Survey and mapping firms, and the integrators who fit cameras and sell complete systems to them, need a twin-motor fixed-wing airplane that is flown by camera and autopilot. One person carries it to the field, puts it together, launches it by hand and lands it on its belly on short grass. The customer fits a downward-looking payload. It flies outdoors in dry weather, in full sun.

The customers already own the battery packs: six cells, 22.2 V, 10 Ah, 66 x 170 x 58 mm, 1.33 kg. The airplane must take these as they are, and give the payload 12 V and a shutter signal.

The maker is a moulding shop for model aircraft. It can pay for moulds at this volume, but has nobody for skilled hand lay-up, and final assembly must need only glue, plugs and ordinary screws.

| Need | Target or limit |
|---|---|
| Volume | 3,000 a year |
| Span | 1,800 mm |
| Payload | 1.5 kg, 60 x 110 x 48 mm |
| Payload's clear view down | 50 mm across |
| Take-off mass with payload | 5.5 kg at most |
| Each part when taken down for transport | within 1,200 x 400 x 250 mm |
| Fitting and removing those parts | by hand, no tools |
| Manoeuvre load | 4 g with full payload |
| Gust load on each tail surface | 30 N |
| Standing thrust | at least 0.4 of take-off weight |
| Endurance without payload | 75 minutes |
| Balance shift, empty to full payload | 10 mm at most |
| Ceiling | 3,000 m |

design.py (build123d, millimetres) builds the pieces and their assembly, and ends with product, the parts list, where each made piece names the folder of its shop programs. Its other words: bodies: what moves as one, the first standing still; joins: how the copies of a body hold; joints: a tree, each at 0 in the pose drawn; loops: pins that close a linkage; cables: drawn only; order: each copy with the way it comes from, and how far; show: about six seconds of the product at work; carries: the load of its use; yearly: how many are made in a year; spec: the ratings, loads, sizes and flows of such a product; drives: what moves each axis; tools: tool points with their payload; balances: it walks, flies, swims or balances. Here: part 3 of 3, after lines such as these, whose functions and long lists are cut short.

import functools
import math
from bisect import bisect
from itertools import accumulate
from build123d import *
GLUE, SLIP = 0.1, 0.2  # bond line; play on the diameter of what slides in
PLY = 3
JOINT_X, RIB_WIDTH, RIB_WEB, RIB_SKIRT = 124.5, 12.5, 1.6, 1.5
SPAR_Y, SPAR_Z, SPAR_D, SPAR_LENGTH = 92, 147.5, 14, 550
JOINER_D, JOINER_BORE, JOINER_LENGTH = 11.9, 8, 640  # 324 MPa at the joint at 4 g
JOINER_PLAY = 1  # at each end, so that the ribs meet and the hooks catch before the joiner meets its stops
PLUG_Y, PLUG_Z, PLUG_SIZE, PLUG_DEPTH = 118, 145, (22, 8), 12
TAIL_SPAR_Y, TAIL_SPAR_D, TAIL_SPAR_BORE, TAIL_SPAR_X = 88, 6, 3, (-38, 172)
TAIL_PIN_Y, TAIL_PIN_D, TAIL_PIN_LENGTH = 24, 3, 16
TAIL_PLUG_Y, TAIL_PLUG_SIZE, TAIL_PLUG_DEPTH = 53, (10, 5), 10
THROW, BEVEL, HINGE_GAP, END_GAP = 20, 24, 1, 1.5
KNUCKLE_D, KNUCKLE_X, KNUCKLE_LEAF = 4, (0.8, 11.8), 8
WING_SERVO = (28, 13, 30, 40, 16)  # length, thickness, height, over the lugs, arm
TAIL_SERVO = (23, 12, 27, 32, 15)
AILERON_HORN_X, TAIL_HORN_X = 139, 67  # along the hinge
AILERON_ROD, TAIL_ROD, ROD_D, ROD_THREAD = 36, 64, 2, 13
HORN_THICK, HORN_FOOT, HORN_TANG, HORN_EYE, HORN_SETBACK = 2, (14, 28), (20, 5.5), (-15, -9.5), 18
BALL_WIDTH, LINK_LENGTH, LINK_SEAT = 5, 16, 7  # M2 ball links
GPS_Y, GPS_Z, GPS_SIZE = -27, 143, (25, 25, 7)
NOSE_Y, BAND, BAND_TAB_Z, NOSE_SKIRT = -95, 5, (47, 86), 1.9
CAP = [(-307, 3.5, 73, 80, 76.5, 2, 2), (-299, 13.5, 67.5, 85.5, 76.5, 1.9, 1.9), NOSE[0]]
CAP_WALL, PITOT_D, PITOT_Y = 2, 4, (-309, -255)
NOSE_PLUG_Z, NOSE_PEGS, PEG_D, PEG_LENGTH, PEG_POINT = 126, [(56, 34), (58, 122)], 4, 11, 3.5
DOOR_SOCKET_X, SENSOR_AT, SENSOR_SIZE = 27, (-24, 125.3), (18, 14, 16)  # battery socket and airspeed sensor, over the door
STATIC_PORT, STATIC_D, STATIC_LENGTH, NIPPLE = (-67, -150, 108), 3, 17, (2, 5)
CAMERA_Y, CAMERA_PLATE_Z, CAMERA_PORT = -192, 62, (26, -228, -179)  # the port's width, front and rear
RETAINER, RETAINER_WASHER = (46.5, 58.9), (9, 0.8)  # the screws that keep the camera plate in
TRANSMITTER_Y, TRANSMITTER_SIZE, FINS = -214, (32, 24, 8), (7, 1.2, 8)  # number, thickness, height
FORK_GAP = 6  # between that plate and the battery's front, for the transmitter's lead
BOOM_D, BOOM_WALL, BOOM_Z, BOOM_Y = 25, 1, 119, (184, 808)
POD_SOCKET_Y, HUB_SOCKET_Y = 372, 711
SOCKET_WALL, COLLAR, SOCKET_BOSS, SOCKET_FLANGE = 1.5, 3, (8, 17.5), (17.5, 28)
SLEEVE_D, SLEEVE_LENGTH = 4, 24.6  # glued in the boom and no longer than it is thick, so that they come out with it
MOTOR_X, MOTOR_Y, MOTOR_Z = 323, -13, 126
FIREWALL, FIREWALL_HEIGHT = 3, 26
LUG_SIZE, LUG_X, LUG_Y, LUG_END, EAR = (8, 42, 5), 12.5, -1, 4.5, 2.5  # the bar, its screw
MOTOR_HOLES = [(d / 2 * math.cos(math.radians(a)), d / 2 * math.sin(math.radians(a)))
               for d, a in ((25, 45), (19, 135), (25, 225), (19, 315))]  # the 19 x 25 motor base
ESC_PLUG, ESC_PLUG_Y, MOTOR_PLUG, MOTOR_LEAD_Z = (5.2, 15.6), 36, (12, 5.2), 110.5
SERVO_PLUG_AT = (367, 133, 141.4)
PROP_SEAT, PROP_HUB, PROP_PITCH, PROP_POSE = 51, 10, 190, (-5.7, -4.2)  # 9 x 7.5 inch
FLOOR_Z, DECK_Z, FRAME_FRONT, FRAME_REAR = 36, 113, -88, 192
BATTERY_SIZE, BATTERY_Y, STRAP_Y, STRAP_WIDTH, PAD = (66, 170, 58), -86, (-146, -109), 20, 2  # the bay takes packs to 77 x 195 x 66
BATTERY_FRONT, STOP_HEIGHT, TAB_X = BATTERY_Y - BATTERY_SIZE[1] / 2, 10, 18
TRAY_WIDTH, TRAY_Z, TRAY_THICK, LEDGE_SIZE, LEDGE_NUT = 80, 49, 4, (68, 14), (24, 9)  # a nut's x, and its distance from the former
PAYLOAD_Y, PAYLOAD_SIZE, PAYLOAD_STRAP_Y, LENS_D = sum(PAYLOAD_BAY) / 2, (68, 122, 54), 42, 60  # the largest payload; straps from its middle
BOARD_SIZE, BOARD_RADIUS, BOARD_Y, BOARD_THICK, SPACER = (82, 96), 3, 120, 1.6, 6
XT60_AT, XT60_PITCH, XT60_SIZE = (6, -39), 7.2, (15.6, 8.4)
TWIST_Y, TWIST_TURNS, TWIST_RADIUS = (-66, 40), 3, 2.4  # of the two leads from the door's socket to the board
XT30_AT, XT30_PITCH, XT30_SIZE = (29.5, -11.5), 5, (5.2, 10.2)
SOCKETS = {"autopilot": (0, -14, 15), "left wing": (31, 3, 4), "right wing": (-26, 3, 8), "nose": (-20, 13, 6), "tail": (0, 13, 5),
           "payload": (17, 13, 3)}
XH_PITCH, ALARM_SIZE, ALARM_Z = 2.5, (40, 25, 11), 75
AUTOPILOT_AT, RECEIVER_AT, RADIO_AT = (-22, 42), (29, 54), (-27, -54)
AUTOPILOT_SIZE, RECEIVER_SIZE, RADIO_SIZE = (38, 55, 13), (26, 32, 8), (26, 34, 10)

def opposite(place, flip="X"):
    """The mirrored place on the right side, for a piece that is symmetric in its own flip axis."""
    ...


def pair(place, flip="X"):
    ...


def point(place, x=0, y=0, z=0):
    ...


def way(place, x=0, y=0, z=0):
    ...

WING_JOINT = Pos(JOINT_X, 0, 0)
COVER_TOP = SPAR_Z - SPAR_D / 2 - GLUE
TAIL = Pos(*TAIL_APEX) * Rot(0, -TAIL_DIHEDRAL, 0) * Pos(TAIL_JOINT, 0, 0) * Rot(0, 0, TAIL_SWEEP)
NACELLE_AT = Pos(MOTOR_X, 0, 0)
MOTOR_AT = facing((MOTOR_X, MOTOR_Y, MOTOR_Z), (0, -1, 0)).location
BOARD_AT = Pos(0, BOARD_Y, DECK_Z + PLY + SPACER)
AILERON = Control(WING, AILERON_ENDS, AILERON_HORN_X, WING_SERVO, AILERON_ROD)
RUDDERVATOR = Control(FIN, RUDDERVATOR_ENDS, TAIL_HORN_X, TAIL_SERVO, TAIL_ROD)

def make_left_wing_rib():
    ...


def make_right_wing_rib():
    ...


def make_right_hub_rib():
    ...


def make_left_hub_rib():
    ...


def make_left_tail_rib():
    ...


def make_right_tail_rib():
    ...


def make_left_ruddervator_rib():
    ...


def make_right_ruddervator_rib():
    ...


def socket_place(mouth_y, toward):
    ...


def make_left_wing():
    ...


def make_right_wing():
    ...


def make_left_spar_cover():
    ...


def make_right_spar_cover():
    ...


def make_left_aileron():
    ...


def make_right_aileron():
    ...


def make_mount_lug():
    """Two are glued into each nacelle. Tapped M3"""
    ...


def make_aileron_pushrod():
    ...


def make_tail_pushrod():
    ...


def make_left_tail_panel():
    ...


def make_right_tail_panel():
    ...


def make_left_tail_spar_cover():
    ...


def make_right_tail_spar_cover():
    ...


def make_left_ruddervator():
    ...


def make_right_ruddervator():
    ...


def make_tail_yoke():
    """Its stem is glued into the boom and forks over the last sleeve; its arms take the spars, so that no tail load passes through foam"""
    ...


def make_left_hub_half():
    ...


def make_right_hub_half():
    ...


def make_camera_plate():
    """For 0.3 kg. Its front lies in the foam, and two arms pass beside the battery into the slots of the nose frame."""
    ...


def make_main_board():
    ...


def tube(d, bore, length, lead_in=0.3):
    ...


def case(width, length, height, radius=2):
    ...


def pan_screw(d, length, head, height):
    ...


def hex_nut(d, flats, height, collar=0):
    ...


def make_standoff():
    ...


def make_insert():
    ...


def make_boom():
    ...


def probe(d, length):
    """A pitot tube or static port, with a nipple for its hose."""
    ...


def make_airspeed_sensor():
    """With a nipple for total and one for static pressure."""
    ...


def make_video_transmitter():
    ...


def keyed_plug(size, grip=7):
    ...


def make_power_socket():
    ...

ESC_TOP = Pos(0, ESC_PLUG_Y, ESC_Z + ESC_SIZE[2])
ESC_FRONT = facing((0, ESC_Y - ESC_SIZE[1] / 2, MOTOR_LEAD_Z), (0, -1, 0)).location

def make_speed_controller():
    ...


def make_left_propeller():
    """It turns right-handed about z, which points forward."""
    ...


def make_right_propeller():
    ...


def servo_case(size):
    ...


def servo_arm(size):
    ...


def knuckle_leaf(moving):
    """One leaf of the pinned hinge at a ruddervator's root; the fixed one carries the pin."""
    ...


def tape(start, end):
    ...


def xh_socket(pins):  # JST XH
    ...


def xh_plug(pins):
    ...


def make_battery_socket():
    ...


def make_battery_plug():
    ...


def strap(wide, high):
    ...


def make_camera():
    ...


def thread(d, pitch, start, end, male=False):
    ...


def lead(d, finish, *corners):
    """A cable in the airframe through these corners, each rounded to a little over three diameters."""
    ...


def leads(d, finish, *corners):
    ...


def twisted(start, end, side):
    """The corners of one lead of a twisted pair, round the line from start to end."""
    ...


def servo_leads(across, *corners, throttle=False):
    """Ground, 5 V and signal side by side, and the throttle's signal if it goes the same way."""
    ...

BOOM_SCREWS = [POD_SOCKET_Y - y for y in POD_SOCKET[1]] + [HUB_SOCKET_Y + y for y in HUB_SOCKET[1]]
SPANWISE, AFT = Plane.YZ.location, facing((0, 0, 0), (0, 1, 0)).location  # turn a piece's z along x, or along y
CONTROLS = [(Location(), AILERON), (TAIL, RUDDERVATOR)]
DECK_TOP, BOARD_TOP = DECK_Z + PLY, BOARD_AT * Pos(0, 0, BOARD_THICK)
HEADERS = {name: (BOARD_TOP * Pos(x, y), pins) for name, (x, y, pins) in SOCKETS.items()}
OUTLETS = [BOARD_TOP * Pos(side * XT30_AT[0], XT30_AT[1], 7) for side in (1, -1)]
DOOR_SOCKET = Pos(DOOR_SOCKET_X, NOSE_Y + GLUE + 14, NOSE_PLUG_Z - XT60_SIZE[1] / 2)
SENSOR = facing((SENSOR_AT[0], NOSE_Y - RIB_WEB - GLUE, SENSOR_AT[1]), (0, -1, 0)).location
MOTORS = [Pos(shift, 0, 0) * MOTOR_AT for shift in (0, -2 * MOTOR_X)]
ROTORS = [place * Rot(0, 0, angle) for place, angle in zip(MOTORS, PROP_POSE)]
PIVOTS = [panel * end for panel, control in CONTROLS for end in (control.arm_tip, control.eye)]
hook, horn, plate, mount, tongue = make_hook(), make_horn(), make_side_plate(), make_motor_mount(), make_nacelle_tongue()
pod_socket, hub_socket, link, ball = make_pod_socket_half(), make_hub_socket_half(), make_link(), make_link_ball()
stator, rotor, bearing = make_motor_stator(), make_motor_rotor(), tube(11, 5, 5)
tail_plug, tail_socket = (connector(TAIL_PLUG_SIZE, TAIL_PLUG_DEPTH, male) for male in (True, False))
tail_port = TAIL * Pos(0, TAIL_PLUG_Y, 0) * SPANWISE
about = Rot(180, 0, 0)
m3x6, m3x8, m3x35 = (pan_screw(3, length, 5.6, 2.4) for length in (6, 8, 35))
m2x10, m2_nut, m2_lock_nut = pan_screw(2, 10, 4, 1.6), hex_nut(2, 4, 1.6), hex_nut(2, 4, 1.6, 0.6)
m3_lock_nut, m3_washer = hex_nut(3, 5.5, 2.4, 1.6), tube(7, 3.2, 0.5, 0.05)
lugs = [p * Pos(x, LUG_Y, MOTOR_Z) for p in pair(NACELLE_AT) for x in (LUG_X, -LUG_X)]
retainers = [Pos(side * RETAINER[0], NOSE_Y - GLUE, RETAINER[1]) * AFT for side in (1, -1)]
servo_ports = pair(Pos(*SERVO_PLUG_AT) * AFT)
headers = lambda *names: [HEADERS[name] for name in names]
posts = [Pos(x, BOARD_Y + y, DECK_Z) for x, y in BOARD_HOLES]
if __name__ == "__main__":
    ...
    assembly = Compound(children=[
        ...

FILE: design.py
        Pos(0, PITOT_Y[0], CAP[0][4]) * AFT * probe(PITOT_D, PITOT_Y[1] - PITOT_Y[0]),  # Pitot tube-1
        Pos(*STATIC_PORT) * SPANWISE * probe(STATIC_D, STATIC_LENGTH),  # Static port-1
        SENSOR * make_airspeed_sensor(),  # Airspeed sensor-1
        Pos(0, 0, CAMERA_PLATE_Z) * make_camera_plate(),  # Camera plate-1
        *[p * tube(RETAINER_WASHER[0], 3.2, RETAINER_WASHER[1], 0.05) for p in retainers],  # Plate washer
        *[p * Pos(0, 0, RETAINER_WASHER[1]) * pan_screw(2.9, 9.5, 5.5, 2.4) for p in retainers],  # Plate screw
        Pos(0, CAMERA_Y, CAMERA_PLATE_Z + PLY) * make_camera(),  # Camera-1
        Pos(0, TRANSMITTER_Y, CAMERA_PLATE_Z) * about * make_video_transmitter(),  # Video transmitter-1

        Pos(0, BATTERY_Y, FLOOR_Z + PLY) * case(BATTERY_SIZE[0] - 6, BATTERY_SIZE[1] - 10, PAD, 5),  # Battery pad-1
        Pos(0, BATTERY_Y, FLOOR_Z + PLY + PAD) * case(*BATTERY_SIZE, 4),  # Battery-1
        Pos(0, BATTERY_Y + BATTERY_SIZE[1] / 2, ALARM_Z) * AFT * case(*ALARM_SIZE),  # Battery alarm-1
        *[Pos(0, y, FLOOR_Z) * strap(BATTERY_SIZE[0], PLY + PAD + BATTERY_SIZE[2]) for y in STRAP_Y],  # Battery strap
        BOARD_AT * make_main_board(),  # Main board-1
        *[p * Pos(0, 0, PLY) * make_standoff() for p in posts],  # Standoff
        *[p * Pos(0, 0, PLY + SPACER + BOARD_THICK) * m3x6 for p in posts],  # Board screw
        *[p * about * m3_lock_nut for p in posts],  # Lock nut
        BOARD_TOP * Pos(*XT60_AT) * make_battery_socket(),  # Battery socket-1
        DOOR_SOCKET * make_battery_socket(),  # Door socket-1
        *[p * make_battery_plug() for p in (DOOR_SOCKET, BOARD_TOP * Pos(*XT60_AT))],  # Battery plug
        *[p * make_power_socket() for p in OUTLETS],  # Power socket
        *[p * keyed_plug(XT30_SIZE) for p in OUTLETS],  # Power plug
        *[p * xh_socket(pins) for p, pins in headers("autopilot")],  # Autopilot socket
        *[p * xh_plug(pins) for p, pins in headers("autopilot")],  # Autopilot plug
        *[p * xh_socket(pins) for p, pins in headers("left wing")],  # Left wing lead socket
        *[p * xh_plug(pins) for p, pins in headers("left wing")],  # Left wing lead plug
        *[p * xh_socket(pins) for p, pins in headers("right wing")],  # Right wing lead socket
        *[p * xh_plug(pins) for p, pins in headers("right wing")],  # Right wing lead plug
        *[p * xh_socket(pins) for p, pins in headers("nose")],  # Lead socket
        *[p * xh_plug(pins) for p, pins in headers("nose")],  # Lead plug
        *[p * xh_socket(pins) for p, pins in headers("tail")],  # Tail lead socket
        *[p * xh_plug(pins) for p, pins in headers("tail")],  # Tail lead plug
        *[p * xh_socket(pins) for p, pins in headers("payload")],  # Payload socket
        Pos(*AUTOPILOT_AT, DECK_TOP) * case(34, 50, 3),  # Damping pad-1
        Pos(*AUTOPILOT_AT, DECK_TOP + 3) * case(*AUTOPILOT_SIZE, 4),  # Autopilot-1
        Pos(*RECEIVER_AT, DECK_TOP) * case(*RECEIVER_SIZE),  # Receiver-1
        Pos(*RADIO_AT, DECK_TOP) * case(*RADIO_SIZE),  # Telemetry radio-1
        Pos(0, GPS_Y, GPS_Z + 0.25) * case(*GPS_SIZE),  # Satellite receiver-1

        Location() * make_left_wing(),  # Left wing-1
        Location() * make_right_wing(),  # Right wing-1
        WING_JOINT * make_left_wing_rib(),  # Left wing rib-1
        opposite(WING_JOINT) * make_right_wing_rib(),  # Right wing rib-1
        *[p * tube(SPAR_D, SPAR_D - 2, SPAR_LENGTH) for p in pair(Pos(JOINT_X + GLUE, SPAR_Y, SPAR_Z) * SPANWISE)],  # Wing spar
        *[p * tube(JOINER_D, 0, 15) for p in pair(Pos(JOINER_LENGTH / 2 + JOINER_PLAY, SPAR_Y, SPAR_Z) * SPANWISE)],  # Joiner stop
        Location() * make_left_spar_cover(),  # Left spar cover-1
        Location() * make_right_spar_cover(),  # Right spar cover-1
        Location() * make_left_aileron(),  # Left aileron-1
        Location() * make_right_aileron(),  # Right aileron-1
        *[p * tape(0, AILERON.length) for p in pair(AILERON.seat, "Y")],  # Aileron tape
        *[p * mount for p in pair(NACELLE_AT)],  # Motor mount
        *[p * make_mount_lug() for p in lugs],  # Mount lug
        *[p * Pos(0, 0, -EAR) * about * m3_washer for p in lugs],  # Mount washer
        *[p * Pos(0, 0, -EAR - 0.5) * about * m3x8 for p in lugs],  # Mount screw
        *[p * tongue for p in pair(NACELLE_AT)],  # Nacelle tongue
        *[p * make_speed_controller() for p in pair(NACELLE_AT)],  # Speed controller
        *[p * ESC_TOP * keyed_plug(ESC_PLUG) for p in pair(NACELLE_AT)],  # Controller plug
        *[p * ESC_FRONT * keyed_plug(MOTOR_PLUG) for p in pair(NACELLE_AT)],  # Motor plug
        *[p * about * tail_socket for p in servo_ports],  # Servo socket
        *[p * tail_plug for p in servo_ports],  # Servo plug
        *[p * stator for p in MOTORS],  # Motor stator
        *[p * Pos(0, 0, z) * bearing for p in MOTORS for z in (0, 23)],  # Motor bearing
        *[p * rotor for p in ROTORS],  # Motor rotor
        *[p * Pos(x, y, -FIREWALL) * about * m3_washer for p in MOTORS for x, y in MOTOR_HOLES],  # Motor washer
        *[p * Pos(x, y, -FIREWALL - 0.5) * about * m3x8 for p in MOTORS for x, y in MOTOR_HOLES],  # Motor screw
        ROTORS[0] * Pos(0, 0, PROP_SEAT) * make_left_propeller(),  # Left propeller-1
        ROTORS[1] * Pos(0, 0, PROP_SEAT) * make_right_propeller(),  # Right propeller-1
        *[p * Pos(0, 0, PROP_SEAT + PROP_HUB) * tube(12, 6.4, 1.6) for p in ROTORS],  # Propeller washer
        *[p * Pos(0, 0, PROP_SEAT + PROP_HUB + 1.6) * hex_nut(6, 10, 5.2, 1.8) for p in ROTORS],  # Propeller nut

        Pos(0, BOOM_Y[0], BOOM_Z) * AFT * make_boom(),  # Boom-1

        *[socket_place(POD_SOCKET_Y, -1) * Rot(0, turn, 0) * pod_socket for turn in (0, 180)],  # Pod socket half
        *[socket_place(HUB_SOCKET_Y, 1) * Rot(0, turn, 0) * hub_socket for turn in (0, 180)],  # Hub socket half
        *[Pos(0, y, BOOM_Z - SLEEVE_LENGTH / 2) * tube(SLEEVE_D, 3.2, SLEEVE_LENGTH, 0.1) for y in BOOM_SCREWS],  # Boom sleeve
        *[Pos(0, y, BOOM_Z + SOCKET_BOSS[1]) * m3x35 for y in BOOM_SCREWS],  # Boom screw
        *[Pos(0, y, BOOM_Z - SOCKET_BOSS[1]) * about * make_insert() for y in BOOM_SCREWS],  # Boom insert
        Location() * make_tail_yoke(),  # Tail yoke-1
        Location() * make_left_hub_half(),  # Left hub half-1
        Location() * make_right_hub_half(),  # Right hub half-1
        TAIL * make_left_hub_rib(),  # Left hub rib-1
        opposite(TAIL) * make_right_hub_rib(),  # Right hub rib-1
        *[p * tail_socket for p in pair(tail_port * about)],  # Tail socket
        *[p * tail_plug for p in pair(tail_port)],  # Tail plug
        TAIL * make_left_tail_panel(),  # Left tail panel-1
        opposite(TAIL) * make_right_tail_panel(),  # Right tail panel-1
        TAIL * make_left_tail_rib(),  # Left tail rib-1
        opposite(TAIL) * make_right_tail_rib(),  # Right tail rib-1
        *[p * tube(TAIL_SPAR_D, TAIL_SPAR_BORE, TAIL_SPAR_X[1] - TAIL_SPAR_X[0])
          for p in pair(TAIL * Pos(TAIL_SPAR_X[0], TAIL_SPAR_Y, 0) * SPANWISE)],  # Tail spar
        *[p * tube(TAIL_PIN_D, 0, TAIL_PIN_LENGTH) for p in pair(TAIL * Pos(-TAIL_PIN_LENGTH / 2, TAIL_PIN_Y, 0) * SPANWISE)],  # Tail pin
        TAIL * make_left_tail_spar_cover(),  # Left tail spar cover-1
        opposite(TAIL) * make_right_tail_spar_cover(),  # Right tail spar cover-1
        TAIL * make_left_ruddervator(),  # Left ruddervator-1
        opposite(TAIL) * make_right_ruddervator(),  # Right ruddervator-1
        TAIL * make_left_ruddervator_rib(),  # Left ruddervator rib-1
        opposite(TAIL) * make_right_ruddervator_rib(),  # Right ruddervator rib-1
        *[p * tape(RIB_WIDTH + 1, RUDDERVATOR.length) for p in pair(TAIL * RUDDERVATOR.seat, "Y")],  # Ruddervator tape
        *[p * knuckle_leaf(False) for p in pair(TAIL * RUDDERVATOR.seat * Pos(sum(KNUCKLE_X) / 2, 0, 0))],  # Fixed hinge leaf
        *[p * knuckle_leaf(True) for p in pair(TAIL * RUDDERVATOR.seat * Pos(sum(KNUCKLE_X) / 2, 0, 0))],  # Moving hinge leaf

        *[p * servo_case(WING_SERVO) for p in pair(AILERON.servo, "Z")],  # Wing servo
        *[p * servo_arm(WING_SERVO) for p in pair(AILERON.servo, "Y")],  # Wing servo arm
        *[p * servo_case(TAIL_SERVO) for p in pair(TAIL * RUDDERVATOR.servo, "Z")],  # Tail servo
        *[p * servo_arm(TAIL_SERVO) for p in pair(TAIL * RUDDERVATOR.servo, "Y")],  # Tail servo arm
        *[p * horn for panel, control in CONTROLS for p in pair(panel * control.horn)],  # Horn
        *[p * make_aileron_pushrod() for p in pair(AILERON.rod * Pos(0, LINK_SEAT, 0) * AFT)],  # Aileron pushrod
        *[p * make_tail_pushrod() for p in pair(TAIL * RUDDERVATOR.rod * Pos(0, LINK_SEAT, 0) * AFT)],  # Tail pushrod
        *[p * link for panel, control in CONTROLS for end in (control.rod, control.rod_end) for p in pair(panel * end)],  # Ball link
        *[p * m2_nut for panel, control in CONTROLS for end in (control.rod, control.rod_end) for p in pair(panel * end * Pos(0, LINK_LENGTH, 0) * AFT)],  # Jam nut
        *[p * ball for end in PIVOTS for p in pair(end * Pos((HORN_THICK + BALL_WIDTH) / 2, 0, 0))],  # Link ball
        *[p * m2x10 for end in PIVOTS for p in pair(end * Pos(HORN_THICK / 2 + BALL_WIDTH, 0, 0) * SPANWISE)],  # Link screw
        *[p * m2_lock_nut for end in PIVOTS for p in pair(end * Pos(-HORN_THICK / 2, 0, 0) * SPANWISE * about)],  # Link nut
    ])


# ---------------------------------------------------------------- the product

WHITE, GREY, BLACK, CARBON = "#eeeef0 plastic", "#5f6f7e plastic", "black plastic", "#161618 plastic"
SIDES = [(1, "Left", 1), (2, "Right", -1)]  # number of the copy, name, sign of x


def made(material, finish, *names):
    return {name: {"folder": name.lower().replace(" ", "_"), "material": material, "finish": finish} for name in names}


def handed(*names):
    return [f"{hand} {name}" for name in names for _, hand, _ in SIDES]


def bought(name, finish, grams, **more):
    return {"bought": name, "finish": finish, "grams": grams, **more}


def copies(name, *numbers):
    return [f"{name}-{n}" for n in numbers]


def put(names, come=None, travel=0, **more):
    step = {"put": [names] if isinstance(names, str) else names, **more}
    return {**step, "from": list(come), "travel": travel} if come else step


def group(name, *steps):
    return {"group": name, "steps": list(steps)}


def glue(piece, *others):
    return [[piece, other, "glue"] for other in others]


MOTOR = "brushless outrunner motor 2814, 510 rpm/V, 22.2 V 550 W, with M6 propeller adapter"
XH_NAMES = {"autopilot": "Autopilot", "left wing": "Left wing lead", "right wing": "Right wing lead", "nose": "Lead", "tail": "Tail lead", "payload": "Payload"}
XH_SOCKETS = {use: f"{name} socket" for use, name in XH_NAMES.items()}
XH_PLUGS = {use: f"{name} plug" for use, name in XH_NAMES.items() if use != "payload"}  # a payload brings its own
pieces = {
    **made("foam", WHITE, "Nose", "Belly hatch",
           *handed("pod half", "wing", "spar cover", "aileron", "hub half", "tail panel", "tail spar cover", "ruddervator")),
    **made("ASA", GREY, "Pod frame", "Nose frame", "Nose cap", "Main hatch", "Small cover", "Nacelle tongue",
           *handed("pod rib", "wing rib", "hub rib", "tail rib", "ruddervator rib")),
    **made("PA6-GF30", GREY, "Motor mount", "Pod socket half", "Hub socket half", "Tail yoke"),
    **made("PA6", "#23272b plastic", "Hook"),
    **made("ASA", WHITE, "Horn"),
    **made("plywood", "plywood", "Side plate", "Battery floor", "Battery stop", "Deck", "Former", "Rear former", "Tray ledge", "Payload tray",
           "Camera plate"),
    **made("aluminium 6061-T6", "aluminium", "Mount lug"),
    **made("FR4", "green plastic", "Main board"),
    **made("stainless steel 304", "stainless steel", "Aileron pushrod", "Tail pushrod"),
    "Boom": bought("carbon tube 25 x 23 x 624, cross-drilled and notched", CARBON, 73),
    "Wing spar": bought("carbon tube 14 x 12 x 550, wrapped on a ground mandrel", CARBON, 35),
    "Centre tube": bought("carbon tube 14 x 12 x 249, wrapped on a ground mandrel", CARBON, 16),
    "Wing joiner": bought("carbon tube 11.9 x 8 x 640, ground", CARBON, 60),
    "Rear tube": bought("carbon tube 8 x 6 x 380", CARBON, 13),
    "Tail spar": bought("carbon tube 6 x 3 x 210, wrapped", CARBON, 7),
    "Pod stiffener": bought("carbon rod 4 x 260", CARBON, 5),
    "Tail pin": bought("carbon rod 3 x 16", CARBON, 0.2),
    "Joiner stop": bought("beech dowel 12 x 15", "beech", 1, material="beech"),
    "Motor stator": bought(MOTOR, "copper", 58, threads=[thread(3, 0.5, (x, y, 0), (x, y, 6)) for x, y in MOTOR_HOLES]),
    "Motor rotor": bought(MOTOR, "blackened steel", 52, threads=[thread(6, 1, (0, 0, PROP_SEAT + 21), (0, 0, PROP_SEAT + 6), True)]),
    "Motor bearing": bought(MOTOR, "steel", 1.8),  # size 685
    "Left propeller": bought("propeller 9 x 7.5 inch, counter-clockwise, glass-filled nylon", "#4b4d46 plastic", 17),
    "Right propeller": bought("propeller 9 x 7.5 inch, clockwise, glass-filled nylon", "#4b4d46 plastic", 17),
    "Propeller washer": {"bought": "ISO7089 M6"},
    "Propeller nut": {"bought": "ISO7040 M6", "finish": "blackened steel"},
    "Speed controller": bought("brushless speed controller 40 A, 2 to 6 cells, no regulator, with XT30 2+2 and MR30 sockets", BLACK, 37),
    "Controller plug": bought("XT30 2+2 cable plug, 30 A and 2 signal contacts", BLACK, 2),
    "Motor plug": bought("MR30 cable plug, 3 x 30 A", "yellow plastic", 2),
    "Wing servo": bought("servo 17 g, 5 V, 0.25 N m", BLACK, 16),
    "Wing servo arm": bought("servo 17 g, 5 V, 0.25 N m", WHITE, 1),
    "Tail servo": bought("servo 9 g, 5 V, 0.16 N m", BLACK, 8),
    "Tail servo arm": bought("servo 9 g, 5 V, 0.16 N m", WHITE, 1),
    "Ball link": bought("ball link M2", BLACK, 0.3, threads=[thread(2, 0.4, (0, LINK_LENGTH, 0), (0, LINK_SEAT - 1, 0))]),
    "Link ball": bought("ball link M2", "brass", 0.3),
    "Link screw": {"bought": "ISO7045 M2x10"},
    "Link nut": {"bought": "ISO10511 M2"},
    "Jam nut": {"bought": "ISO4032 M2"},
    "Fixed hinge leaf": bought("pinned nylon hinge 11 x 16", BLACK, 0.2),
    "Moving hinge leaf": bought("pinned nylon hinge 11 x 16", BLACK, 0.2),
    "Aileron tape": bought("hinge tape 19 x 0.06, 477 long", WHITE, 0.8, flexible=True, material="PET"),
    "Ruddervator tape": bought("hinge tape 19 x 0.06, 184 long", WHITE, 0.3, flexible=True, material="PET"),
    "Joint plug": bought("panel plug, 2 x 30 A and 4 signal contacts", "green plastic", 3),
    "Joint socket": bought("panel socket, 2 x 30 A and 4 signal contacts", "green plastic", 3),
    **{f"{name} {end}": bought(f"servo {end}, 3 pins at 2.54", BLACK, 0.6) for name in ("Tail", "Servo") for end in ("plug", "socket")},
    **{name: bought(f"JST XH header, {SOCKETS[use][2]} pins", WHITE, SOCKETS[use][2] / 10) for use, name in XH_SOCKETS.items()},
    **{name: bought(f"JST XH plug, {SOCKETS[use][2]} pins", WHITE, SOCKETS[use][2] / 10) for use, name in XH_PLUGS.items()},
    "Battery socket": bought("XT60PW board connector 60 A", "yellow plastic", 4),
    "Door socket": bought("XT60 panel connector 60 A", "yellow plastic", 4),
    "Battery plug": bought("XT60 cable plug 60 A", "yellow plastic", 4),
    "Power socket": bought("XT30UPB board connector 30 A", "yellow plastic", 1),
    "Power plug": bought("XT30 cable plug 30 A", "yellow plastic", 1),
    "Battery": bought("lithium polymer battery, 6 cells, 22.2 V 10 Ah, with balance lead", "#2a3f7a plastic", 1330),
    "Battery alarm": bought("low-voltage alarm with buzzer, 1 to 8 cells", BLACK, 9),
    "Battery pad": bought("anti-slip pad 60 x 160 x 2, self-adhesive", "black rubber", 8, material="rubber"),
    "Battery strap": bought("hook-and-loop strap 20 x 350", "black fabric", 6, material="fabric"),
    "Payload strap": bought("hook-and-loop strap 20 x 300", "black fabric", 5, material="fabric"),
    "Damping pad": bought("damping foam pad 34 x 50 x 3, self-adhesive", "grey foam", 1, material="foam"),
    "Autopilot": bought("autopilot with gyros, barometer, on-screen display and shutter output, 5 V 1 W", "#b3261e plastic", 30),
    "Receiver": bought("radio receiver 2.4 GHz with antenna, 8 channels, 5 V 0.3 W", BLACK, 9),
    "Telemetry radio": bought("telemetry radio 915 MHz with antenna, 5 V 0.5 W", BLACK, 12),
    "Video transmitter": bought("video transmitter 5.8 GHz with heat sink and antenna, 12 V 3 W", "aluminium", 20),
    "Satellite receiver": bought("GNSS receiver with compass, 5 V 0.3 W", "#d8c9a8 plastic", 12),
    "Camera": bought("camera 28 x 28, 12 V 1.5 W", BLACK, 22),
    "Airspeed sensor": bought("differential pressure sensor, 5 V 0.02 W", BLACK, 4),
    "Pitot tube": bought("pitot tube 4 x 54 with hose nipple", "aluminium", 2),
    "Static port": bought("flush static port 3 x 17 with hose nipple", WHITE, 0.2),
    "Magnet": {"bought": "MAGNET 8x3"},
    "Standoff": bought("hexagon standoff M3 x 6, male and female", "brass", 1.2, material="brass",
                       threads=[thread(3, 0.5, (0, 0, SPACER), (0, 0, 0.8)), thread(3, 0.5, (0, 0, -8), (0, 0, 0), True)]),
    "Plate screw": {"bought": "TAPPING 2.9x9.5"},
    "Plate washer": bought("wide washer DIN 9021, 3.2 x 9 x 0.8", "zinc steel", 0.35, material="mild steel S235"),
    "Tee nut": bought("drive-in tee nut M3", "zinc steel", 0.5, material="mild steel S235", threads=[thread(3, 0.5, (0, 0, 0.2 - PLY), (0, 0, 0.8))]),
    "Lock nut": {"bought": "ISO10511 M3"},
    # Board, tray, motor, mount and boom screws go in with a removable thread locker.
    "Tray screw": {"bought": "ISO7045 M3x8"},
    "Board screw": {"bought": "ISO7045 M3x6"},
    "Motor screw": {"bought": "ISO7045 M3x8"},
    "Motor washer": {"bought": "ISO7089 M3"},
    "Mount screw": {"bought": "ISO7045 M3x8"},
    "Mount washer": {"bought": "ISO7089 M3"},
    "Boom screw": {"bought": "ISO7045 M3x35", "finish": "blackened steel"},
    "Boom sleeve": bought("brass tube 4 x 3.2 x 24.6", "brass", 0.9, material="brass"),
    "Boom insert": {"bought": "INSERT M3x4"},
}
pieces["Mount lug"]["threads"] = [thread(3, 0.5, (0, 0, 0), (0, 0, LUG_SIZE[2]))]
for name, length in (("Aileron pushrod", AILERON_ROD), ("Tail pushrod", TAIL_ROD)):
    pieces[name]["threads"] = [thread(2, 0.4, (0, 0, 0), (0, 0, ROD_THREAD), True), thread(2, 0.4, (0, 0, length), (0, 0, length - ROD_THREAD), True)]

bodies, joints, loops, drives, groups = {"frame": []}, [], [], [], []
lead_sockets, lead_plugs = ([f"{name}-1" for name in names.values()] for names in (XH_SOCKETS, XH_PLUGS))
board_sockets = ["Battery socket-1", *copies("Power socket", 1, 2), *lead_sockets]
board_plugs = ["Battery plug-2", *copies("Power plug", 1, 2), *lead_plugs]
joins = [
    *glue("Left pod half-1", "Right pod half-1"), *glue("Left hub half-1", "Right hub half-1"),
    *glue("Pod socket half-1", "Pod socket half-2"), *glue("Hub socket half-1", "Hub socket half-2"),
    *glue("Pod frame-1", "Joint socket-3", "Door socket-1"), *glue("Nose frame-1", "Nose-1", "Joint plug-3", "Hook-5", "Hook-6"),
    *glue("Nose cap-1", "Nose-1", "Pitot tube-1"), *glue("Main hatch-1", "Magnet-1", "Magnet-2"),
    *glue("Nose-1", "Static port-1"), *glue("Boom-1", "Tail yoke-1", *copies("Boom sleeve", 1, 2, 3)),
    *glue("Former-1", "Tray ledge-1"), *glue("Rear former-1", "Tray ledge-2", "Pod socket half-1", "Pod socket half-2"),
    *glue("Payload tray-1", "Belly hatch-1"), *[[f"Tee nut-{n}", f"Tray ledge-{(n + 1) // 2}", "press"] for n in (1, 2, 3, 4)],
    *glue("Battery floor-1", "Battery pad-1", "Battery stop-1"), *glue("Deck-1", "Damping pad-1"), *glue("Damping pad-1", "Autopilot-1"),
    # These units, the speed controllers and the wing servos' sockets sit on double-sided tape
    *glue("Camera plate-1", "Camera-1", "Video transmitter-1"), *glue("Nose frame-1", "Airspeed sensor-1"),
    *glue("Deck-1", "Receiver-1", "Telemetry radio-1"),
    *glue("Left pod half-1", "Satellite receiver-1"), *glue("Battery-1", "Battery alarm-1"),
    ["Hook-5", "Pod frame-1", "snap"], ["Hook-6", "Pod frame-1", "snap"],
    *[[lid, half, "snap"] for lid in ("Main hatch-1", "Small cover-1") for half in ("Left pod half-1", "Right pod half-1")],
    ["Magnet-1", "Magnet-3", "magnet"], ["Magnet-2", "Magnet-4", "magnet"],
    # The inserts are knurled and set with heat
    ["Boom insert-1", "Pod socket half-2", "press"], ["Boom insert-2", "Hub socket half-2", "press"], ["Boom insert-3", "Hub socket half-2", "press"],
    # The straps close by hook and loop
    *[[f"Battery strap-{n}", other, "tie"] for n in (1, 2) for other in ("Battery-1", "Battery floor-1")],
    *[[f"Payload strap-{n}", "Payload tray-1", "tie"] for n in (1, 2)],
    *[[socket_copy, "Main board-1", "solder"] for socket_copy in board_sockets],
    # Plugs hold by their sprung contacts and pull out by hand
    ["Battery plug-1", "Door socket-1", "press"], *[[plug_copy, socket_copy, "press"] for plug_copy, socket_copy in zip(board_plugs, board_sockets)],
    *[[f"{plug_name}-{n}", f"{socket_name}-{n}", "press"] for n in (1, 2)
      for plug_name, socket_name in (("Controller plug", "Speed controller"), ("Motor plug", "Speed controller"), ("Servo plug", "Servo socket"))],
]

for n, hand, sign in SIDES:
    side = hand.lower()
    on_side = lambda place: place if sign > 0 else opposite(place, "Y")
    outboard, inboard = (sign, 0, 0), (-sign, 0, 0)
    tail_out, tail_in, tail_down = way(on_side(TAIL), 1), way(on_side(TAIL), -1), way(on_side(TAIL), 0, 0, -1)

    lug_copies = lambda part: copies(f"Mount {part}", 2 * n - 1, 2 * n)
    motor_copies = lambda part: copies(f"Motor {part}", *range(4 * n - 3, 4 * n + 1))

    # The propellers turn with their tops toward the pod.
    bodies[f"{side} propeller"] = [f"Motor rotor-{n}", f"{hand} propeller-1", f"Propeller washer-{n}", f"Propeller nut-{n}"]
    joints.append({"name": f"{side} propeller", "type": "hinge", "on": "frame", "moves": f"{side} propeller",
                   "at": point(MOTORS[n - 1], 0, 0, 14), "axis": [0, -sign, 0]})
    drives.append({"joint": f"{side} propeller", "by": [f"Motor stator-{n}", f"Motor rotor-{n}"], "rated": 0.28, "peak": 0.47, "speed": 67800})

    # Each servo works its surface through arm, pushrod and horn, and is rated at half its stall torque.
    for k, (surface, where, rod_name, torque, speed) in enumerate((("aileron", "Wing", "Aileron", 0.25, 430), ("ruddervator", "Tail", "Tail", 0.16, 500))):
        (panel, control), name = CONTROLS[k], f"{side} {surface}"
        at_arm, at_horn = 4 * k + n, 4 * k + n + 2
        hinge, axis = on_side(panel * control.hinge), way(on_side(panel * control.hinge), sign)
        servo, arm, rod, horn_copy = f"{where} servo-{n}", f"{where} servo arm-{n}", f"{rod_name} pushrod-{n}", f"Horn-{2 * k + n}"
        pivot = lambda number: [f"{part}-{number}" for part in ("Link ball", "Link screw", "Link nut")]
        bodies[name] = [f"{hand} {surface}-1", horn_copy, *pivot(at_horn)] + [f"{hand} ruddervator rib-1", f"Moving hinge leaf-{n}"] * k
        bodies[f"{name} servo"] = [arm, *pivot(at_arm)]
        bodies[f"{name} pushrod"] = [rod, *copies("Ball link", at_arm, at_horn), *copies("Jam nut", at_arm, at_horn)]
        tape_copy, foam = f"{surface.capitalize()} tape-{n}", f"{hand} {'tail panel' if k else 'wing'}-1"
        joints += [{"name": name, "type": "hinge", "on": "frame", "moves": name, "at": point(hinge, 6 if k else control.length / 2), "axis": axis,
                    "range": [-THROW, THROW], "flexes": tape_copy},
                   {"name": f"{name} servo", "type": "hinge", "on": "frame", "moves": f"{name} servo",
                    "at": point(on_side(panel * control.servo), -5), "axis": axis},
                   {"name": f"{name} pushrod", "type": "hinge", "on": f"{name} servo", "moves": f"{name} pushrod",
                    "at": point(on_side(panel * control.rod)), "axis": axis}]
        loops.append({"between": [f"{name} pushrod", name], "at": point(on_side(panel * control.rod_end)), "axis": axis})
        drives.append({"joint": name, "by": [servo, arm], "rated": round(0.5 * torque * control.lever, 2),
                       "peak": round(torque * control.lever, 2), "speed": round(speed / control.lever)})
        joins += [*glue(tape_copy, foam, f"{hand} {surface}-1"), *glue(servo, foam), *glue(horn_copy, f"{hand} {surface}-1")]
        out, back, forward = way(hinge, 1), way(on_side(panel * control.rod), 0, sign), way(on_side(panel * control.rod), 0, -sign)
        groups += [group(f"{name} rod", put(rod), put(f"Jam nut-{at_arm}", forward, 12), put(f"Jam nut-{at_horn}", back, 12),
                         put([f"Ball link-{at_arm}", f"Link ball-{at_arm}"], forward, 12),
                         put([f"Ball link-{at_horn}", f"Link ball-{at_horn}"], back, 12)),
                   group(f"{name} linkage", put(f"@{name} rod"), put([servo, arm], way(hinge, -1), 10), put(horn_copy, way(hinge, -1), 10),
                         put(copies("Link screw", at_arm, at_horn), out, 12), put(copies("Link nut", at_arm, at_horn), way(hinge, -1), 6))]

    joins += [*glue(f"{hand} pod half-1", f"Pod stiffener-{n}", f"Side plate-{n}", f"{hand} pod rib-1", f"Magnet-{n + 2}",
                    "Pod frame-1", "Pod socket half-1", "Pod socket half-2"),
              *glue(f"Side plate-{n}", "Battery floor-1", "Deck-1", "Former-1", "Rear former-1", "Centre tube-1"),
              *glue(f"{hand} pod rib-1", "Centre tube-1", f"Joint socket-{n}"),
              *glue(f"{hand} wing-1", f"{hand} wing rib-1", f"Wing spar-{n}", f"{hand} spar cover-1", *lug_copies("lug"),
                    f"Speed controller-{n}", f"Servo socket-{n}", f"Hook-{n}"),
              *glue(f"{hand} wing rib-1", f"Wing spar-{n}", f"Joint plug-{n}", f"Hook-{n}"), *glue(f"Wing spar-{n}", f"Joiner stop-{n}"),
              *glue(f"{hand} hub half-1", f"{hand} hub rib-1", "Tail yoke-1", "Hub socket half-1", "Hub socket half-2"),
              *glue(f"{hand} hub rib-1", f"Tail socket-{n}"),
              *glue(f"{hand} tail panel-1", f"{hand} tail rib-1", f"Tail spar-{n}", f"{hand} tail spar cover-1", f"Hook-{n + 2}"),
              *glue(f"{hand} tail rib-1", f"Tail spar-{n}", f"Tail pin-{n}", f"Tail plug-{n}", f"Hook-{n + 2}", f"Fixed hinge leaf-{n}"),
              *glue(f"{hand} ruddervator rib-1", f"{hand} ruddervator-1", f"Moving hinge leaf-{n}"), *glue("Nose-1", f"Hook-{n + 4}"),
              [f"Hook-{n}", f"{hand} pod rib-1", "snap"], [f"Hook-{n + 2}", f"{hand} hub rib-1", "snap"],
              [f"Nacelle tongue-{n}", f"{hand} wing-1", "snap"]]
    wing_seat, tail_seat = on_side(AILERON.seat), on_side(TAIL * RUDDERVATOR.seat)
    groups += [
        group(f"{side} motor", put([f"Motor stator-{n}", f"Motor rotor-{n}", *copies("Motor bearing", 2 * n - 1, 2 * n)]),
              put(f"Motor mount-{n}", (0, 1, 0), 25), put(motor_copies("washer"), (0, 1, 0), 25), put(motor_copies("screw"), (0, 1, 0), 25)),
        group(f"{side} wing root", put(f"{hand} wing rib-1"), put(f"Hook-{n}", outboard, 22), put(f"Joint plug-{n}", inboard, 14)),
        # The stop is glued in from the spar's outer end, against a gauge rod, so that no glue gets where the joiner slides.
        group(f"{side} spar", put(f"Wing spar-{n}"), put(f"Joiner stop-{n}", outboard, 360)),
        group(f"{side} controller", put(f"Speed controller-{n}"), put(f"Motor plug-{n}", (0, -1, 0), 8)),
        # The wing's harness, from the joint plug to the controller's plug and the servo's socket, is laid in before the cover is glued.
        group(f"{side} wing", put(f"{hand} wing-1"), put(f"@{side} spar", inboard, SPAR_LENGTH + 5), put(f"@{side} wing root", inboard, 35),
              put(lug_copies("lug"), (0, -1, 0), 46), put(f"Servo socket-{n}", (0, 0, -1), 20), put(f"{hand} spar cover-1", (0, 0, -1), 45),
              put(f"@{side} controller", (0, -1, 0), 90), put(f"@{side} motor", (0, -1, 0), 25),
              put(lug_copies("washer"), (0, 0, -1), 32), put(lug_copies("screw"), (0, 0, -1), 40),
              put(f"Controller plug-{n}", (0, 0, 1), 35), put(f"Nacelle tongue-{n}", (0, 0, 1), 15),
              put(f"{hand} aileron-1", (0, 0, -1), 25), put(f"Aileron tape-{n}", way(wing_seat, 0, 0, 1), 5),
              put(f"@{side} aileron linkage", way(on_side(AILERON.hinge), 0, 0, -1), 20), put(f"Servo plug-{n}", path=[[0, 7, 0], [0, 0, -20]])),
        group(f"{side} tail root", put(f"{hand} tail rib-1"), put(f"Hook-{n + 2}", tail_out, 22), put([f"Tail plug-{n}", f"Tail pin-{n}"], tail_in, 12)),
        group(f"{side} ruddervator", put(f"{hand} ruddervator-1"), put(f"{hand} ruddervator rib-1", tail_in, 14)),
        group(f"{side} tail", put(f"{hand} tail panel-1"), put(f"@{side} tail root", tail_in, 35), put(f"Tail spar-{n}", tail_in, 180),
              put(f"{hand} tail spar cover-1", tail_down, 10), put(f"@{side} ruddervator", tail_down, 20),
              put(f"Ruddervator tape-{n}", way(tail_seat, 0, 0, 1), 5), put([f"Fixed hinge leaf-{n}", f"Moving hinge leaf-{n}"], way(tail_seat, -1), 13),
              put(f"@{side} ruddervator linkage", way(on_side(TAIL * RUDDERVATOR.hinge), 0, 0, -1), 20)),
        group(f"{side} pod root", put(f"{hand} pod rib-1"), put(f"Joint socket-{n}", outboard, 14)),
        group(f"{side} hub root", put(f"{hand} hub rib-1"), put(f"Tail socket-{n}", tail_out, 12)),
        group(f"{side} pod half", put(f"{hand} pod half-1"), put([f"Pod stiffener-{n}", f"Magnet-{n + 2}"], inboard, 70)),
    ]

ABOVE, BELOW, AHEAD, BEHIND, LEFT, RIGHT = (0, 0, 1), (0, 0, -1), (0, -1, 0), (0, 1, 0), (1, 0, 0), (-1, 0, 0)
TAIL_WAYS = way(TAIL, 1), way(opposite(TAIL, "Y"), 1)
order = [
    *groups,
    group("board", put("Main board-1"), put(board_sockets, ABOVE, 10)),
    group("deck", put("Deck-1"), put(["Damping pad-1", "Receiver-1", "Telemetry radio-1", *copies("Standoff", 1, 2, 3, 4)], ABOVE, 10),
          put(copies("Lock nut", 1, 2, 3, 4), BELOW, 8), put(["Autopilot-1"], ABOVE, 10), put("@board", ABOVE, 10),
          put(copies("Board screw", 1, 2, 3, 4), ABOVE, 15)),
    *[group(f"ledge {n}", put(f"Tray ledge-{n}"), put(copies("Tee nut", 2 * n - 1, 2 * n), ABOVE, 5)) for n in (1, 2)],
    group("pod socket", put("Pod socket half-2"), put("Boom insert-1", BELOW, 6), put("Pod socket half-1", ABOVE, 10)),
    group("former", put("Former-1"), put("@ledge 1", BEHIND, 6)),
    group("rear former", put("Rear former-1"), put("@ledge 2", AHEAD, 6), put("@pod socket", BEHIND, 8)),
    group("cage", put("Battery floor-1"), put("Battery pad-1", ABOVE, 5), put("Battery stop-1", ABOVE, 6), put("Side plate-1", LEFT, 10),
          put("@former", RIGHT, 10), put("@rear former", RIGHT, 10), put("@deck", RIGHT, 10), put("Side plate-2", RIGHT, 10)),
    group("pod front", put("Pod frame-1"), put("Joint socket-3", AHEAD, 14), put("Door socket-1", BEHIND, 14)),
    group("boom", put("Boom-1"), put(copies("Boom sleeve", 1, 2, 3), ABOVE, 30), put("Tail yoke-1", BEHIND, 25)),
    group("tail", put("Hub socket half-2"), put(copies("Boom insert", 2, 3), BELOW, 6), put("@boom", ABOVE, 20), put("Hub socket half-1", ABOVE, 20),
          put(copies("Boom screw", 2, 3), ABOVE, 40), put("Left hub half-1", LEFT, 30), put("Right hub half-1", RIGHT, 30),
          put("@left hub root", TAIL_WAYS[0], 15), put("@right hub root", TAIL_WAYS[1], 15)),
    group("camera", put("Camera plate-1"), put("Camera-1", ABOVE, 30), put("Video transmitter-1", BELOW, 5)),
    group("nose", put("Nose frame-1"), put(["Hook-5", "Hook-6", "Airspeed sensor-1"], AHEAD, 22), put("Joint plug-3", BEHIND, 14),
          put("Nose-1", AHEAD, 35), put("Nose cap-1", AHEAD, 10), put("Pitot tube-1", AHEAD, 66), put("Static port-1", RIGHT, 25),
          put("@camera", BEHIND, 160), put(copies("Plate washer", 1, 2), BEHIND, 15), put(copies("Plate screw", 1, 2), BEHIND, 20)),
    group("battery", put("Battery-1"), put("Battery alarm-1", BEHIND, 5)),
    group("hatch", put("Main hatch-1"), put(["Magnet-1", "Magnet-2"], BELOW, 12)),
    group("tray", put("Payload tray-1"), put(copies("Payload strap", 1, 2), in_place="threaded"), put("Belly hatch-1", BELOW, 8)),
    put("@cage"), put("@left pod half", LEFT, 55), put("@right pod half", RIGHT, 55),
    put("Centre tube-1", LEFT, 250), put("@left pod root", LEFT, 15), put("@right pod root", RIGHT, 15), put("@pod front", AHEAD, 75),
    put("Satellite receiver-1", ABOVE, 20), put("Small cover-1", ABOVE, 12), put("@tail", BEHIND, 195), put("Boom screw-1", ABOVE, 62),
    # All leads have now arrived, and are plugged into the board through the hatch's opening.
    put(board_plugs[1:], ABOVE, 50), put(board_plugs[0], path=[[0, -12, 0], [0, 0, 60]]),
    put("@left tail", TAIL_WAYS[0], 45), put("@right tail", TAIL_WAYS[1], 45),
    put(["Wing joiner-1", "Rear tube-1"], LEFT, 450), put("@left wing", LEFT, 200), put("@right wing", RIGHT, 200),
    put("@tray", BELOW, 110), put(copies("Tray screw", 1, 2, 3, 4), BELOW, 60),
    put("@hatch", ABOVE, 25),  # it goes in tongue first and swings down
    put(["Left propeller-1", "Right propeller-1"], AHEAD, 25), put(copies("Propeller washer", 1, 2), AHEAD, 15), put(copies("Propeller nut", 1, 2), AHEAD, 12),
    # The battery comes last, and is strapped and plugged in ahead of the pod, in the open.
    put("@battery", path=[[0, 0, STOP_HEIGHT - 1], [0, -200, 0]]), put(copies("Battery strap", 1, 2), in_place="threaded"),
    put("Battery plug-1", AHEAD, 12), put("@nose", AHEAD, 90),
]

# 22.2 V, 30 A (50 A for seconds): battery, its XT60 over the nose door, 12 AWG leads, XT60 on the main board, and for each motor a
#   30 A fuse and a 1 milliohm shunt (read to 50 A). From the board's XT30, 16 AWG through each wing's connector to the plug on a
#   40 A controller, and three phase leads from its MR30 to the motor. Each of the three converters lies behind a fuse of its own.
# The pack has no protection chip, as flight packs have none: the alarm on its balance lead watches each cell.
# Servo 5 V, 5 A: two wing servos (1.1 A each, stalled) and two tail servos (0.7 A), each behind a resettable fuse.
# Avionics 5 V, 3 A: autopilot and airspeed sensor, and through the autopilot's ports both receivers and the telemetry radio.
# 12 V, 2 A: camera, video transmitter, and the payload's socket, which also carries the autopilot's shutter line.
# The autopilot's six outputs pass through the board: throttle and aileron in each wing's lead, the ruddervators through the boom.
# The motors have no encoder or brake, and each servo reads its own potentiometer. The arming switch on the board, under the hatch,
# opens both throttle lines; the radio's throttle cut, or a lost signal, stops the motors, as does the controllers' low-voltage
# cut-off; the battery's plug, or the one on the board, cuts everything.
RED, DARK, RIBBON = "red rubber", "black rubber", "orange plastic"
battery_rear, battery_top = BATTERY_Y + BATTERY_SIZE[1] / 2, FLOOR_Z + PLY + PAD + BATTERY_SIZE[2]
plug_at = {name: point(place, 0, 0, 9.5) for name, (place, _) in HEADERS.items()}
over = lambda name, z: (*plug_at[name][:2], z)
pod_back, wing_back = JOINT_X - PLUG_DEPTH - GLUE, JOINT_X + PLUG_DEPTH + GLUE
nose_back, fork_y, under_spar = NOSE_Y - PLUG_DEPTH - GLUE, BATTERY_FRONT - FORK_GAP / 2, COVER_TOP - 3.1
(feed_x, feed_y, feed_z), (_, esc_y, esc_z) = point(BOARD_TOP, XT60_AT[0], XT60_AT[1] - 26, XT60_SIZE[1] / 2), point(ESC_TOP, 0, 0, 7)
(servo_x, servo_y, servo_z), (port_x, port_y, port_z) = point(AILERON.servo, -3 - WING_SERVO[2]), SERVO_PLUG_AT
(pilot_x, pilot_y), pilot_front, pilot_top = AUTOPILOT_AT, AUTOPILOT_AT[1] - AUTOPILOT_SIZE[1] / 2, DECK_TOP + 3 + AUTOPILOT_SIZE[2]
nipples = [point(SENSOR, x, 0, SENSOR_SIZE[2] + NIPPLE[1]) for x in (4, -4)]
poles = [(-XT60_PITCH / 2, RED), (XT60_PITCH / 2, DARK)]
cables = [
    *[lead(4, finish, (DOOR_SOCKET_X + x, BATTERY_FRONT + 7, battery_top), (DOOR_SOCKET_X + x, BATTERY_FRONT + 15, 116),
           (DOOR_SOCKET_X + x, -124, NOSE_PLUG_Z), point(DOOR_SOCKET, x, -26, XT60_SIZE[1] / 2)) for x, finish in poles],
    # The feed is twisted where it passes under the compass.
    *[lead(4, finish, point(DOOR_SOCKET, x, 3, XT60_SIZE[1] / 2), *twisted((DOOR_SOCKET_X, TWIST_Y[0], NOSE_PLUG_Z), (feed_x, TWIST_Y[1], feed_z), x),
           (feed_x + x, feed_y, feed_z)) for x, finish in poles],
    *[lead(1.3, finish, (27, battery_rear, ALARM_Z + z), (27, battery_rear + 7, ALARM_Z + z), (ALARM_SIZE[0] / 2, battery_rear + 7, ALARM_Z + z))
      for z, finish in zip(range(-6, 8, 2), [DARK] + 6 * [RED])],  # the balance lead
    *leads(3, RED, point(OUTLETS[0], 0, -XT30_PITCH / 2, 7), (32, 106.5, 146), (47, PLUG_Y - 7.5, PLUG_Z), (pod_back, PLUG_Y - 7.5, PLUG_Z)),
    *leads(3, DARK, point(OUTLETS[0], 0, XT30_PITCH / 2, 7), (32, 111.5, 146), (47, 114.5, 146.3), (75, PLUG_Y + 7.5, 146.3),
           (98, PLUG_Y + 7.5, PLUG_Z), (pod_back, PLUG_Y + 7.5, PLUG_Z)),
    *servo_leads(BEHIND, plug_at["left wing"], over("left wing", 142.3), (48, 122, 142.3), (80, PLUG_Y, 142.3), (98, PLUG_Y, PLUG_Z),
                 (pod_back, PLUG_Y, PLUG_Z), throttle=True),
    *leads(3, RED, (wing_back, PLUG_Y - 7.5, PLUG_Z), (150, PLUG_Y - 7.5, PLUG_Z), (168, 108.8, PLUG_Z), (305, 108.8, PLUG_Z),
           (MOTOR_X - 4, 106, under_spar), (MOTOR_X - 4, 74, under_spar), (MOTOR_X - 3, esc_y - 1, 152), (MOTOR_X, esc_y - 5, esc_z)),
    *leads(3, DARK, (wing_back, PLUG_Y + 7.5, PLUG_Z), (145, PLUG_Y + 7.5, PLUG_Z), (168, 112, PLUG_Z), (308, 112, PLUG_Z),
           (MOTOR_X + 1, 110, under_spar), (MOTOR_X + 1, 74, under_spar), (MOTOR_X + 2, esc_y + 4, 152), (MOTOR_X, esc_y, esc_z)),
    *leads(1.3, RIBBON, (wing_back, PLUG_Y, PLUG_Z + 1.5), (146, PLUG_Y, PLUG_Z + 2.5), (168, 115, PLUG_Z + 2.5), (312, 115, PLUG_Z + 2.5),
           (MOTOR_X + 5.5, 113, under_spar), (MOTOR_X + 5.5, 74, under_spar), (MOTOR_X + 4, esc_y + 8, 148), (MOTOR_X, esc_y + 5, esc_z)),
    *servo_leads(ABOVE, (wing_back, PLUG_Y, PLUG_Z - 1.5), (146, PLUG_Y, PLUG_Z - 2), (168, 115, 143), (port_x, 115, 142.2),
                 (port_x, port_y - TAIL_PLUG_DEPTH - GLUE, port_z)),
    *servo_leads(ABOVE, (port_x, port_y + TAIL_PLUG_DEPTH + GLUE, port_z), (port_x, port_y + 19, 140), (servo_x - 5, port_y + 19, 139),
                 (servo_x - 5, servo_y, servo_z), (servo_x, servo_y, servo_z)),
    *[cable for x, finish in ((-3.6, RED), (0, DARK), (3.6, "yellow rubber"))
      for cable in leads(3.5, finish, point(NACELLE_AT * ESC_FRONT, x, 0, 7), (MOTOR_X + x, MOTOR_Y, MOTOR_LEAD_Z))],
    *servo_leads(LEFT, (3, *plug_at["tail"][1:]), (3, plug_at["tail"][1], 137), (5, 173, 135.5), (6, 175, BOOM_Z), (6, BOOM_Y[1] - 5, BOOM_Z),
                 point(TAIL, -38, TAIL_PLUG_Y + 1), point(TAIL, -TAIL_PLUG_DEPTH - GLUE, TAIL_PLUG_Y)),
    *servo_leads(BEHIND, point(TAIL, TAIL_PLUG_DEPTH + GLUE, TAIL_PLUG_Y + 1), point(TAIL, TAIL_HORN_X - 3 - TAIL_SERVO[2], TAIL_PLUG_Y + 2)),
    lead(1.3, RIBBON, plug_at["autopilot"], over("autopilot", 139), (pilot_x + 10, pilot_y + 20, 139), (pilot_x + 10, pilot_y + 20, pilot_top)),
    lead(1.3, RIBBON, plug_at["nose"], over("nose", 139), (-23, 100, 137), (-24, 10, 135), (-10, -30, 131), (0, -70, NOSE_PLUG_Z),
         (0, NOSE_Y + PLUG_DEPTH + GLUE, NOSE_PLUG_Z)),
    lead(1.3, RIBBON, (RECEIVER_AT[0] - RECEIVER_SIZE[0] / 2, pilot_y, DECK_TOP + 5), (pilot_x + AUTOPILOT_SIZE[0] / 2, pilot_y, DECK_TOP + 5)),
    lead(1.3, RIBBON, (RADIO_AT[0], RADIO_AT[1] + RADIO_SIZE[1] / 2, DECK_TOP + 6), (RADIO_AT[0], pilot_front, DECK_TOP + 6)),
    lead(1.3, RIBBON, (0, GPS_Y + 12.5, GPS_Z + 4), (0, GPS_Y + 18, GPS_Z + 4), (-5, GPS_Y + 18, 129), (pilot_x + 12, pilot_front, 129)),
    lead(1.3, RIBBON, (3, nose_back, NOSE_PLUG_Z), (3, -120, NOSE_PLUG_Z), (3, CAMERA_Y + 6, 108), (3, CAMERA_Y + 6, CAMERA_PLATE_Z + PLY + 22)),

    lead(1.3, RIBBON, (8, nose_back, NOSE_PLUG_Z), (8, -120, NOSE_PLUG_Z), (12, fork_y, 110), (22, fork_y, CAMERA_PLATE_Z - 4),
         (22, TRANSMITTER_Y, CAMERA_PLATE_Z - 4), (TRANSMITTER_SIZE[0] / 2, TRANSMITTER_Y, CAMERA_PLATE_Z - 4)),
    lead(1.3, RIBBON, (-6, nose_back, NOSE_PLUG_Z), (-6, -120, NOSE_PLUG_Z), (SENSOR_AT[0] + 6, -120, SENSOR_AT[1] - 5), point(SENSOR, 6, -5, SENSOR_SIZE[2])),
    # Two 3 x 1.5 silicone hoses, for total and static pressure. They are stretched over the nipples before the camera plate is put in.
    lead(3, "clear", (0, PITOT_Y[1] + NIPPLE[1], CAP[0][4]), (0, -236, CAP[0][4]), (-14, -205, 100), (-20, -160, 112), (-20, -132, SENSOR_AT[1]), nipples[0]),
    lead(3, "clear", point(Pos(*STATIC_PORT), STATIC_LENGTH + NIPPLE[1]), (-31, STATIC_PORT[1], 115), (-28, -129, SENSOR_AT[1]), nipples[1]),
]


def flying(turns, roll, pitch, yaw):
    return {"move": {"left propeller": 360 * turns, "right propeller": 360 * turns, "left aileron": roll, "right aileron": -roll,
                     "left ruddervator": pitch + yaw, "right ruddervator": pitch - yaw}, "seconds": 1, "steady": True}


product = {
    "name": "Twin-motor V-tail survey airplane, 1800 mm span",
    "yearly": 3000,
    "pieces": pieces,
    "bodies": bodies,
    "joins": joins,
    "joints": joints,
    "loops": loops,
    "drives": drives,
    # The payload is strapped to the tray behind the battery, near the balance point, and looks down through the belly hatch.
    "tools": [{"on": "Payload tray-1", "at": [0, PAYLOAD_Y, TRAY_Z + TRAY_THICK + PAYLOAD_SIZE[2] / 2], "payload_kg": 1.5}],
    "carries": [{"on": ["Payload tray-1"], "newtons": 60}, {"on": ["Battery floor-1"], "newtons": 60}, {"on": ["Camera plate-1"], "newtons": 12}],  # at 4 g
    "balances": True,
    "cables": cables,
    "order": order,
    "show": [flying(2, THROW, 0, 0), flying(5, -THROW, 0, 0), flying(8, 0, -THROW, 0), flying(11, 0, THROW, 0),
             flying(14, THROW / 2, 0, THROW), flying(17, -THROW / 2, 0, -THROW), flying(19, 0, 0, 0)],
    "spec": {"grams": 4250, "size": [1800, 1300, None], "volts": 22.2,
             # A wing's lift at 4 g with the full payload, a tail panel in a gust at top speed, and a propeller's standing thrust
             "loads": [{"on": "Left wing-1", "newtons": 120, "way": [0, 0, 1], "at": [480, SPAR_Y, SPAR_Z]},
                       {"on": "Left tail panel-1", "newtons": 30, "way": way(TAIL, 0, 0, -1), "at": point(TAIL, 140, TAIL_SPAR_Y)},
                       {"on": "Motor stator-1", "newtons": 13, "way": [0, -1, 0], "at": point(MOTOR_AT)}]},
}
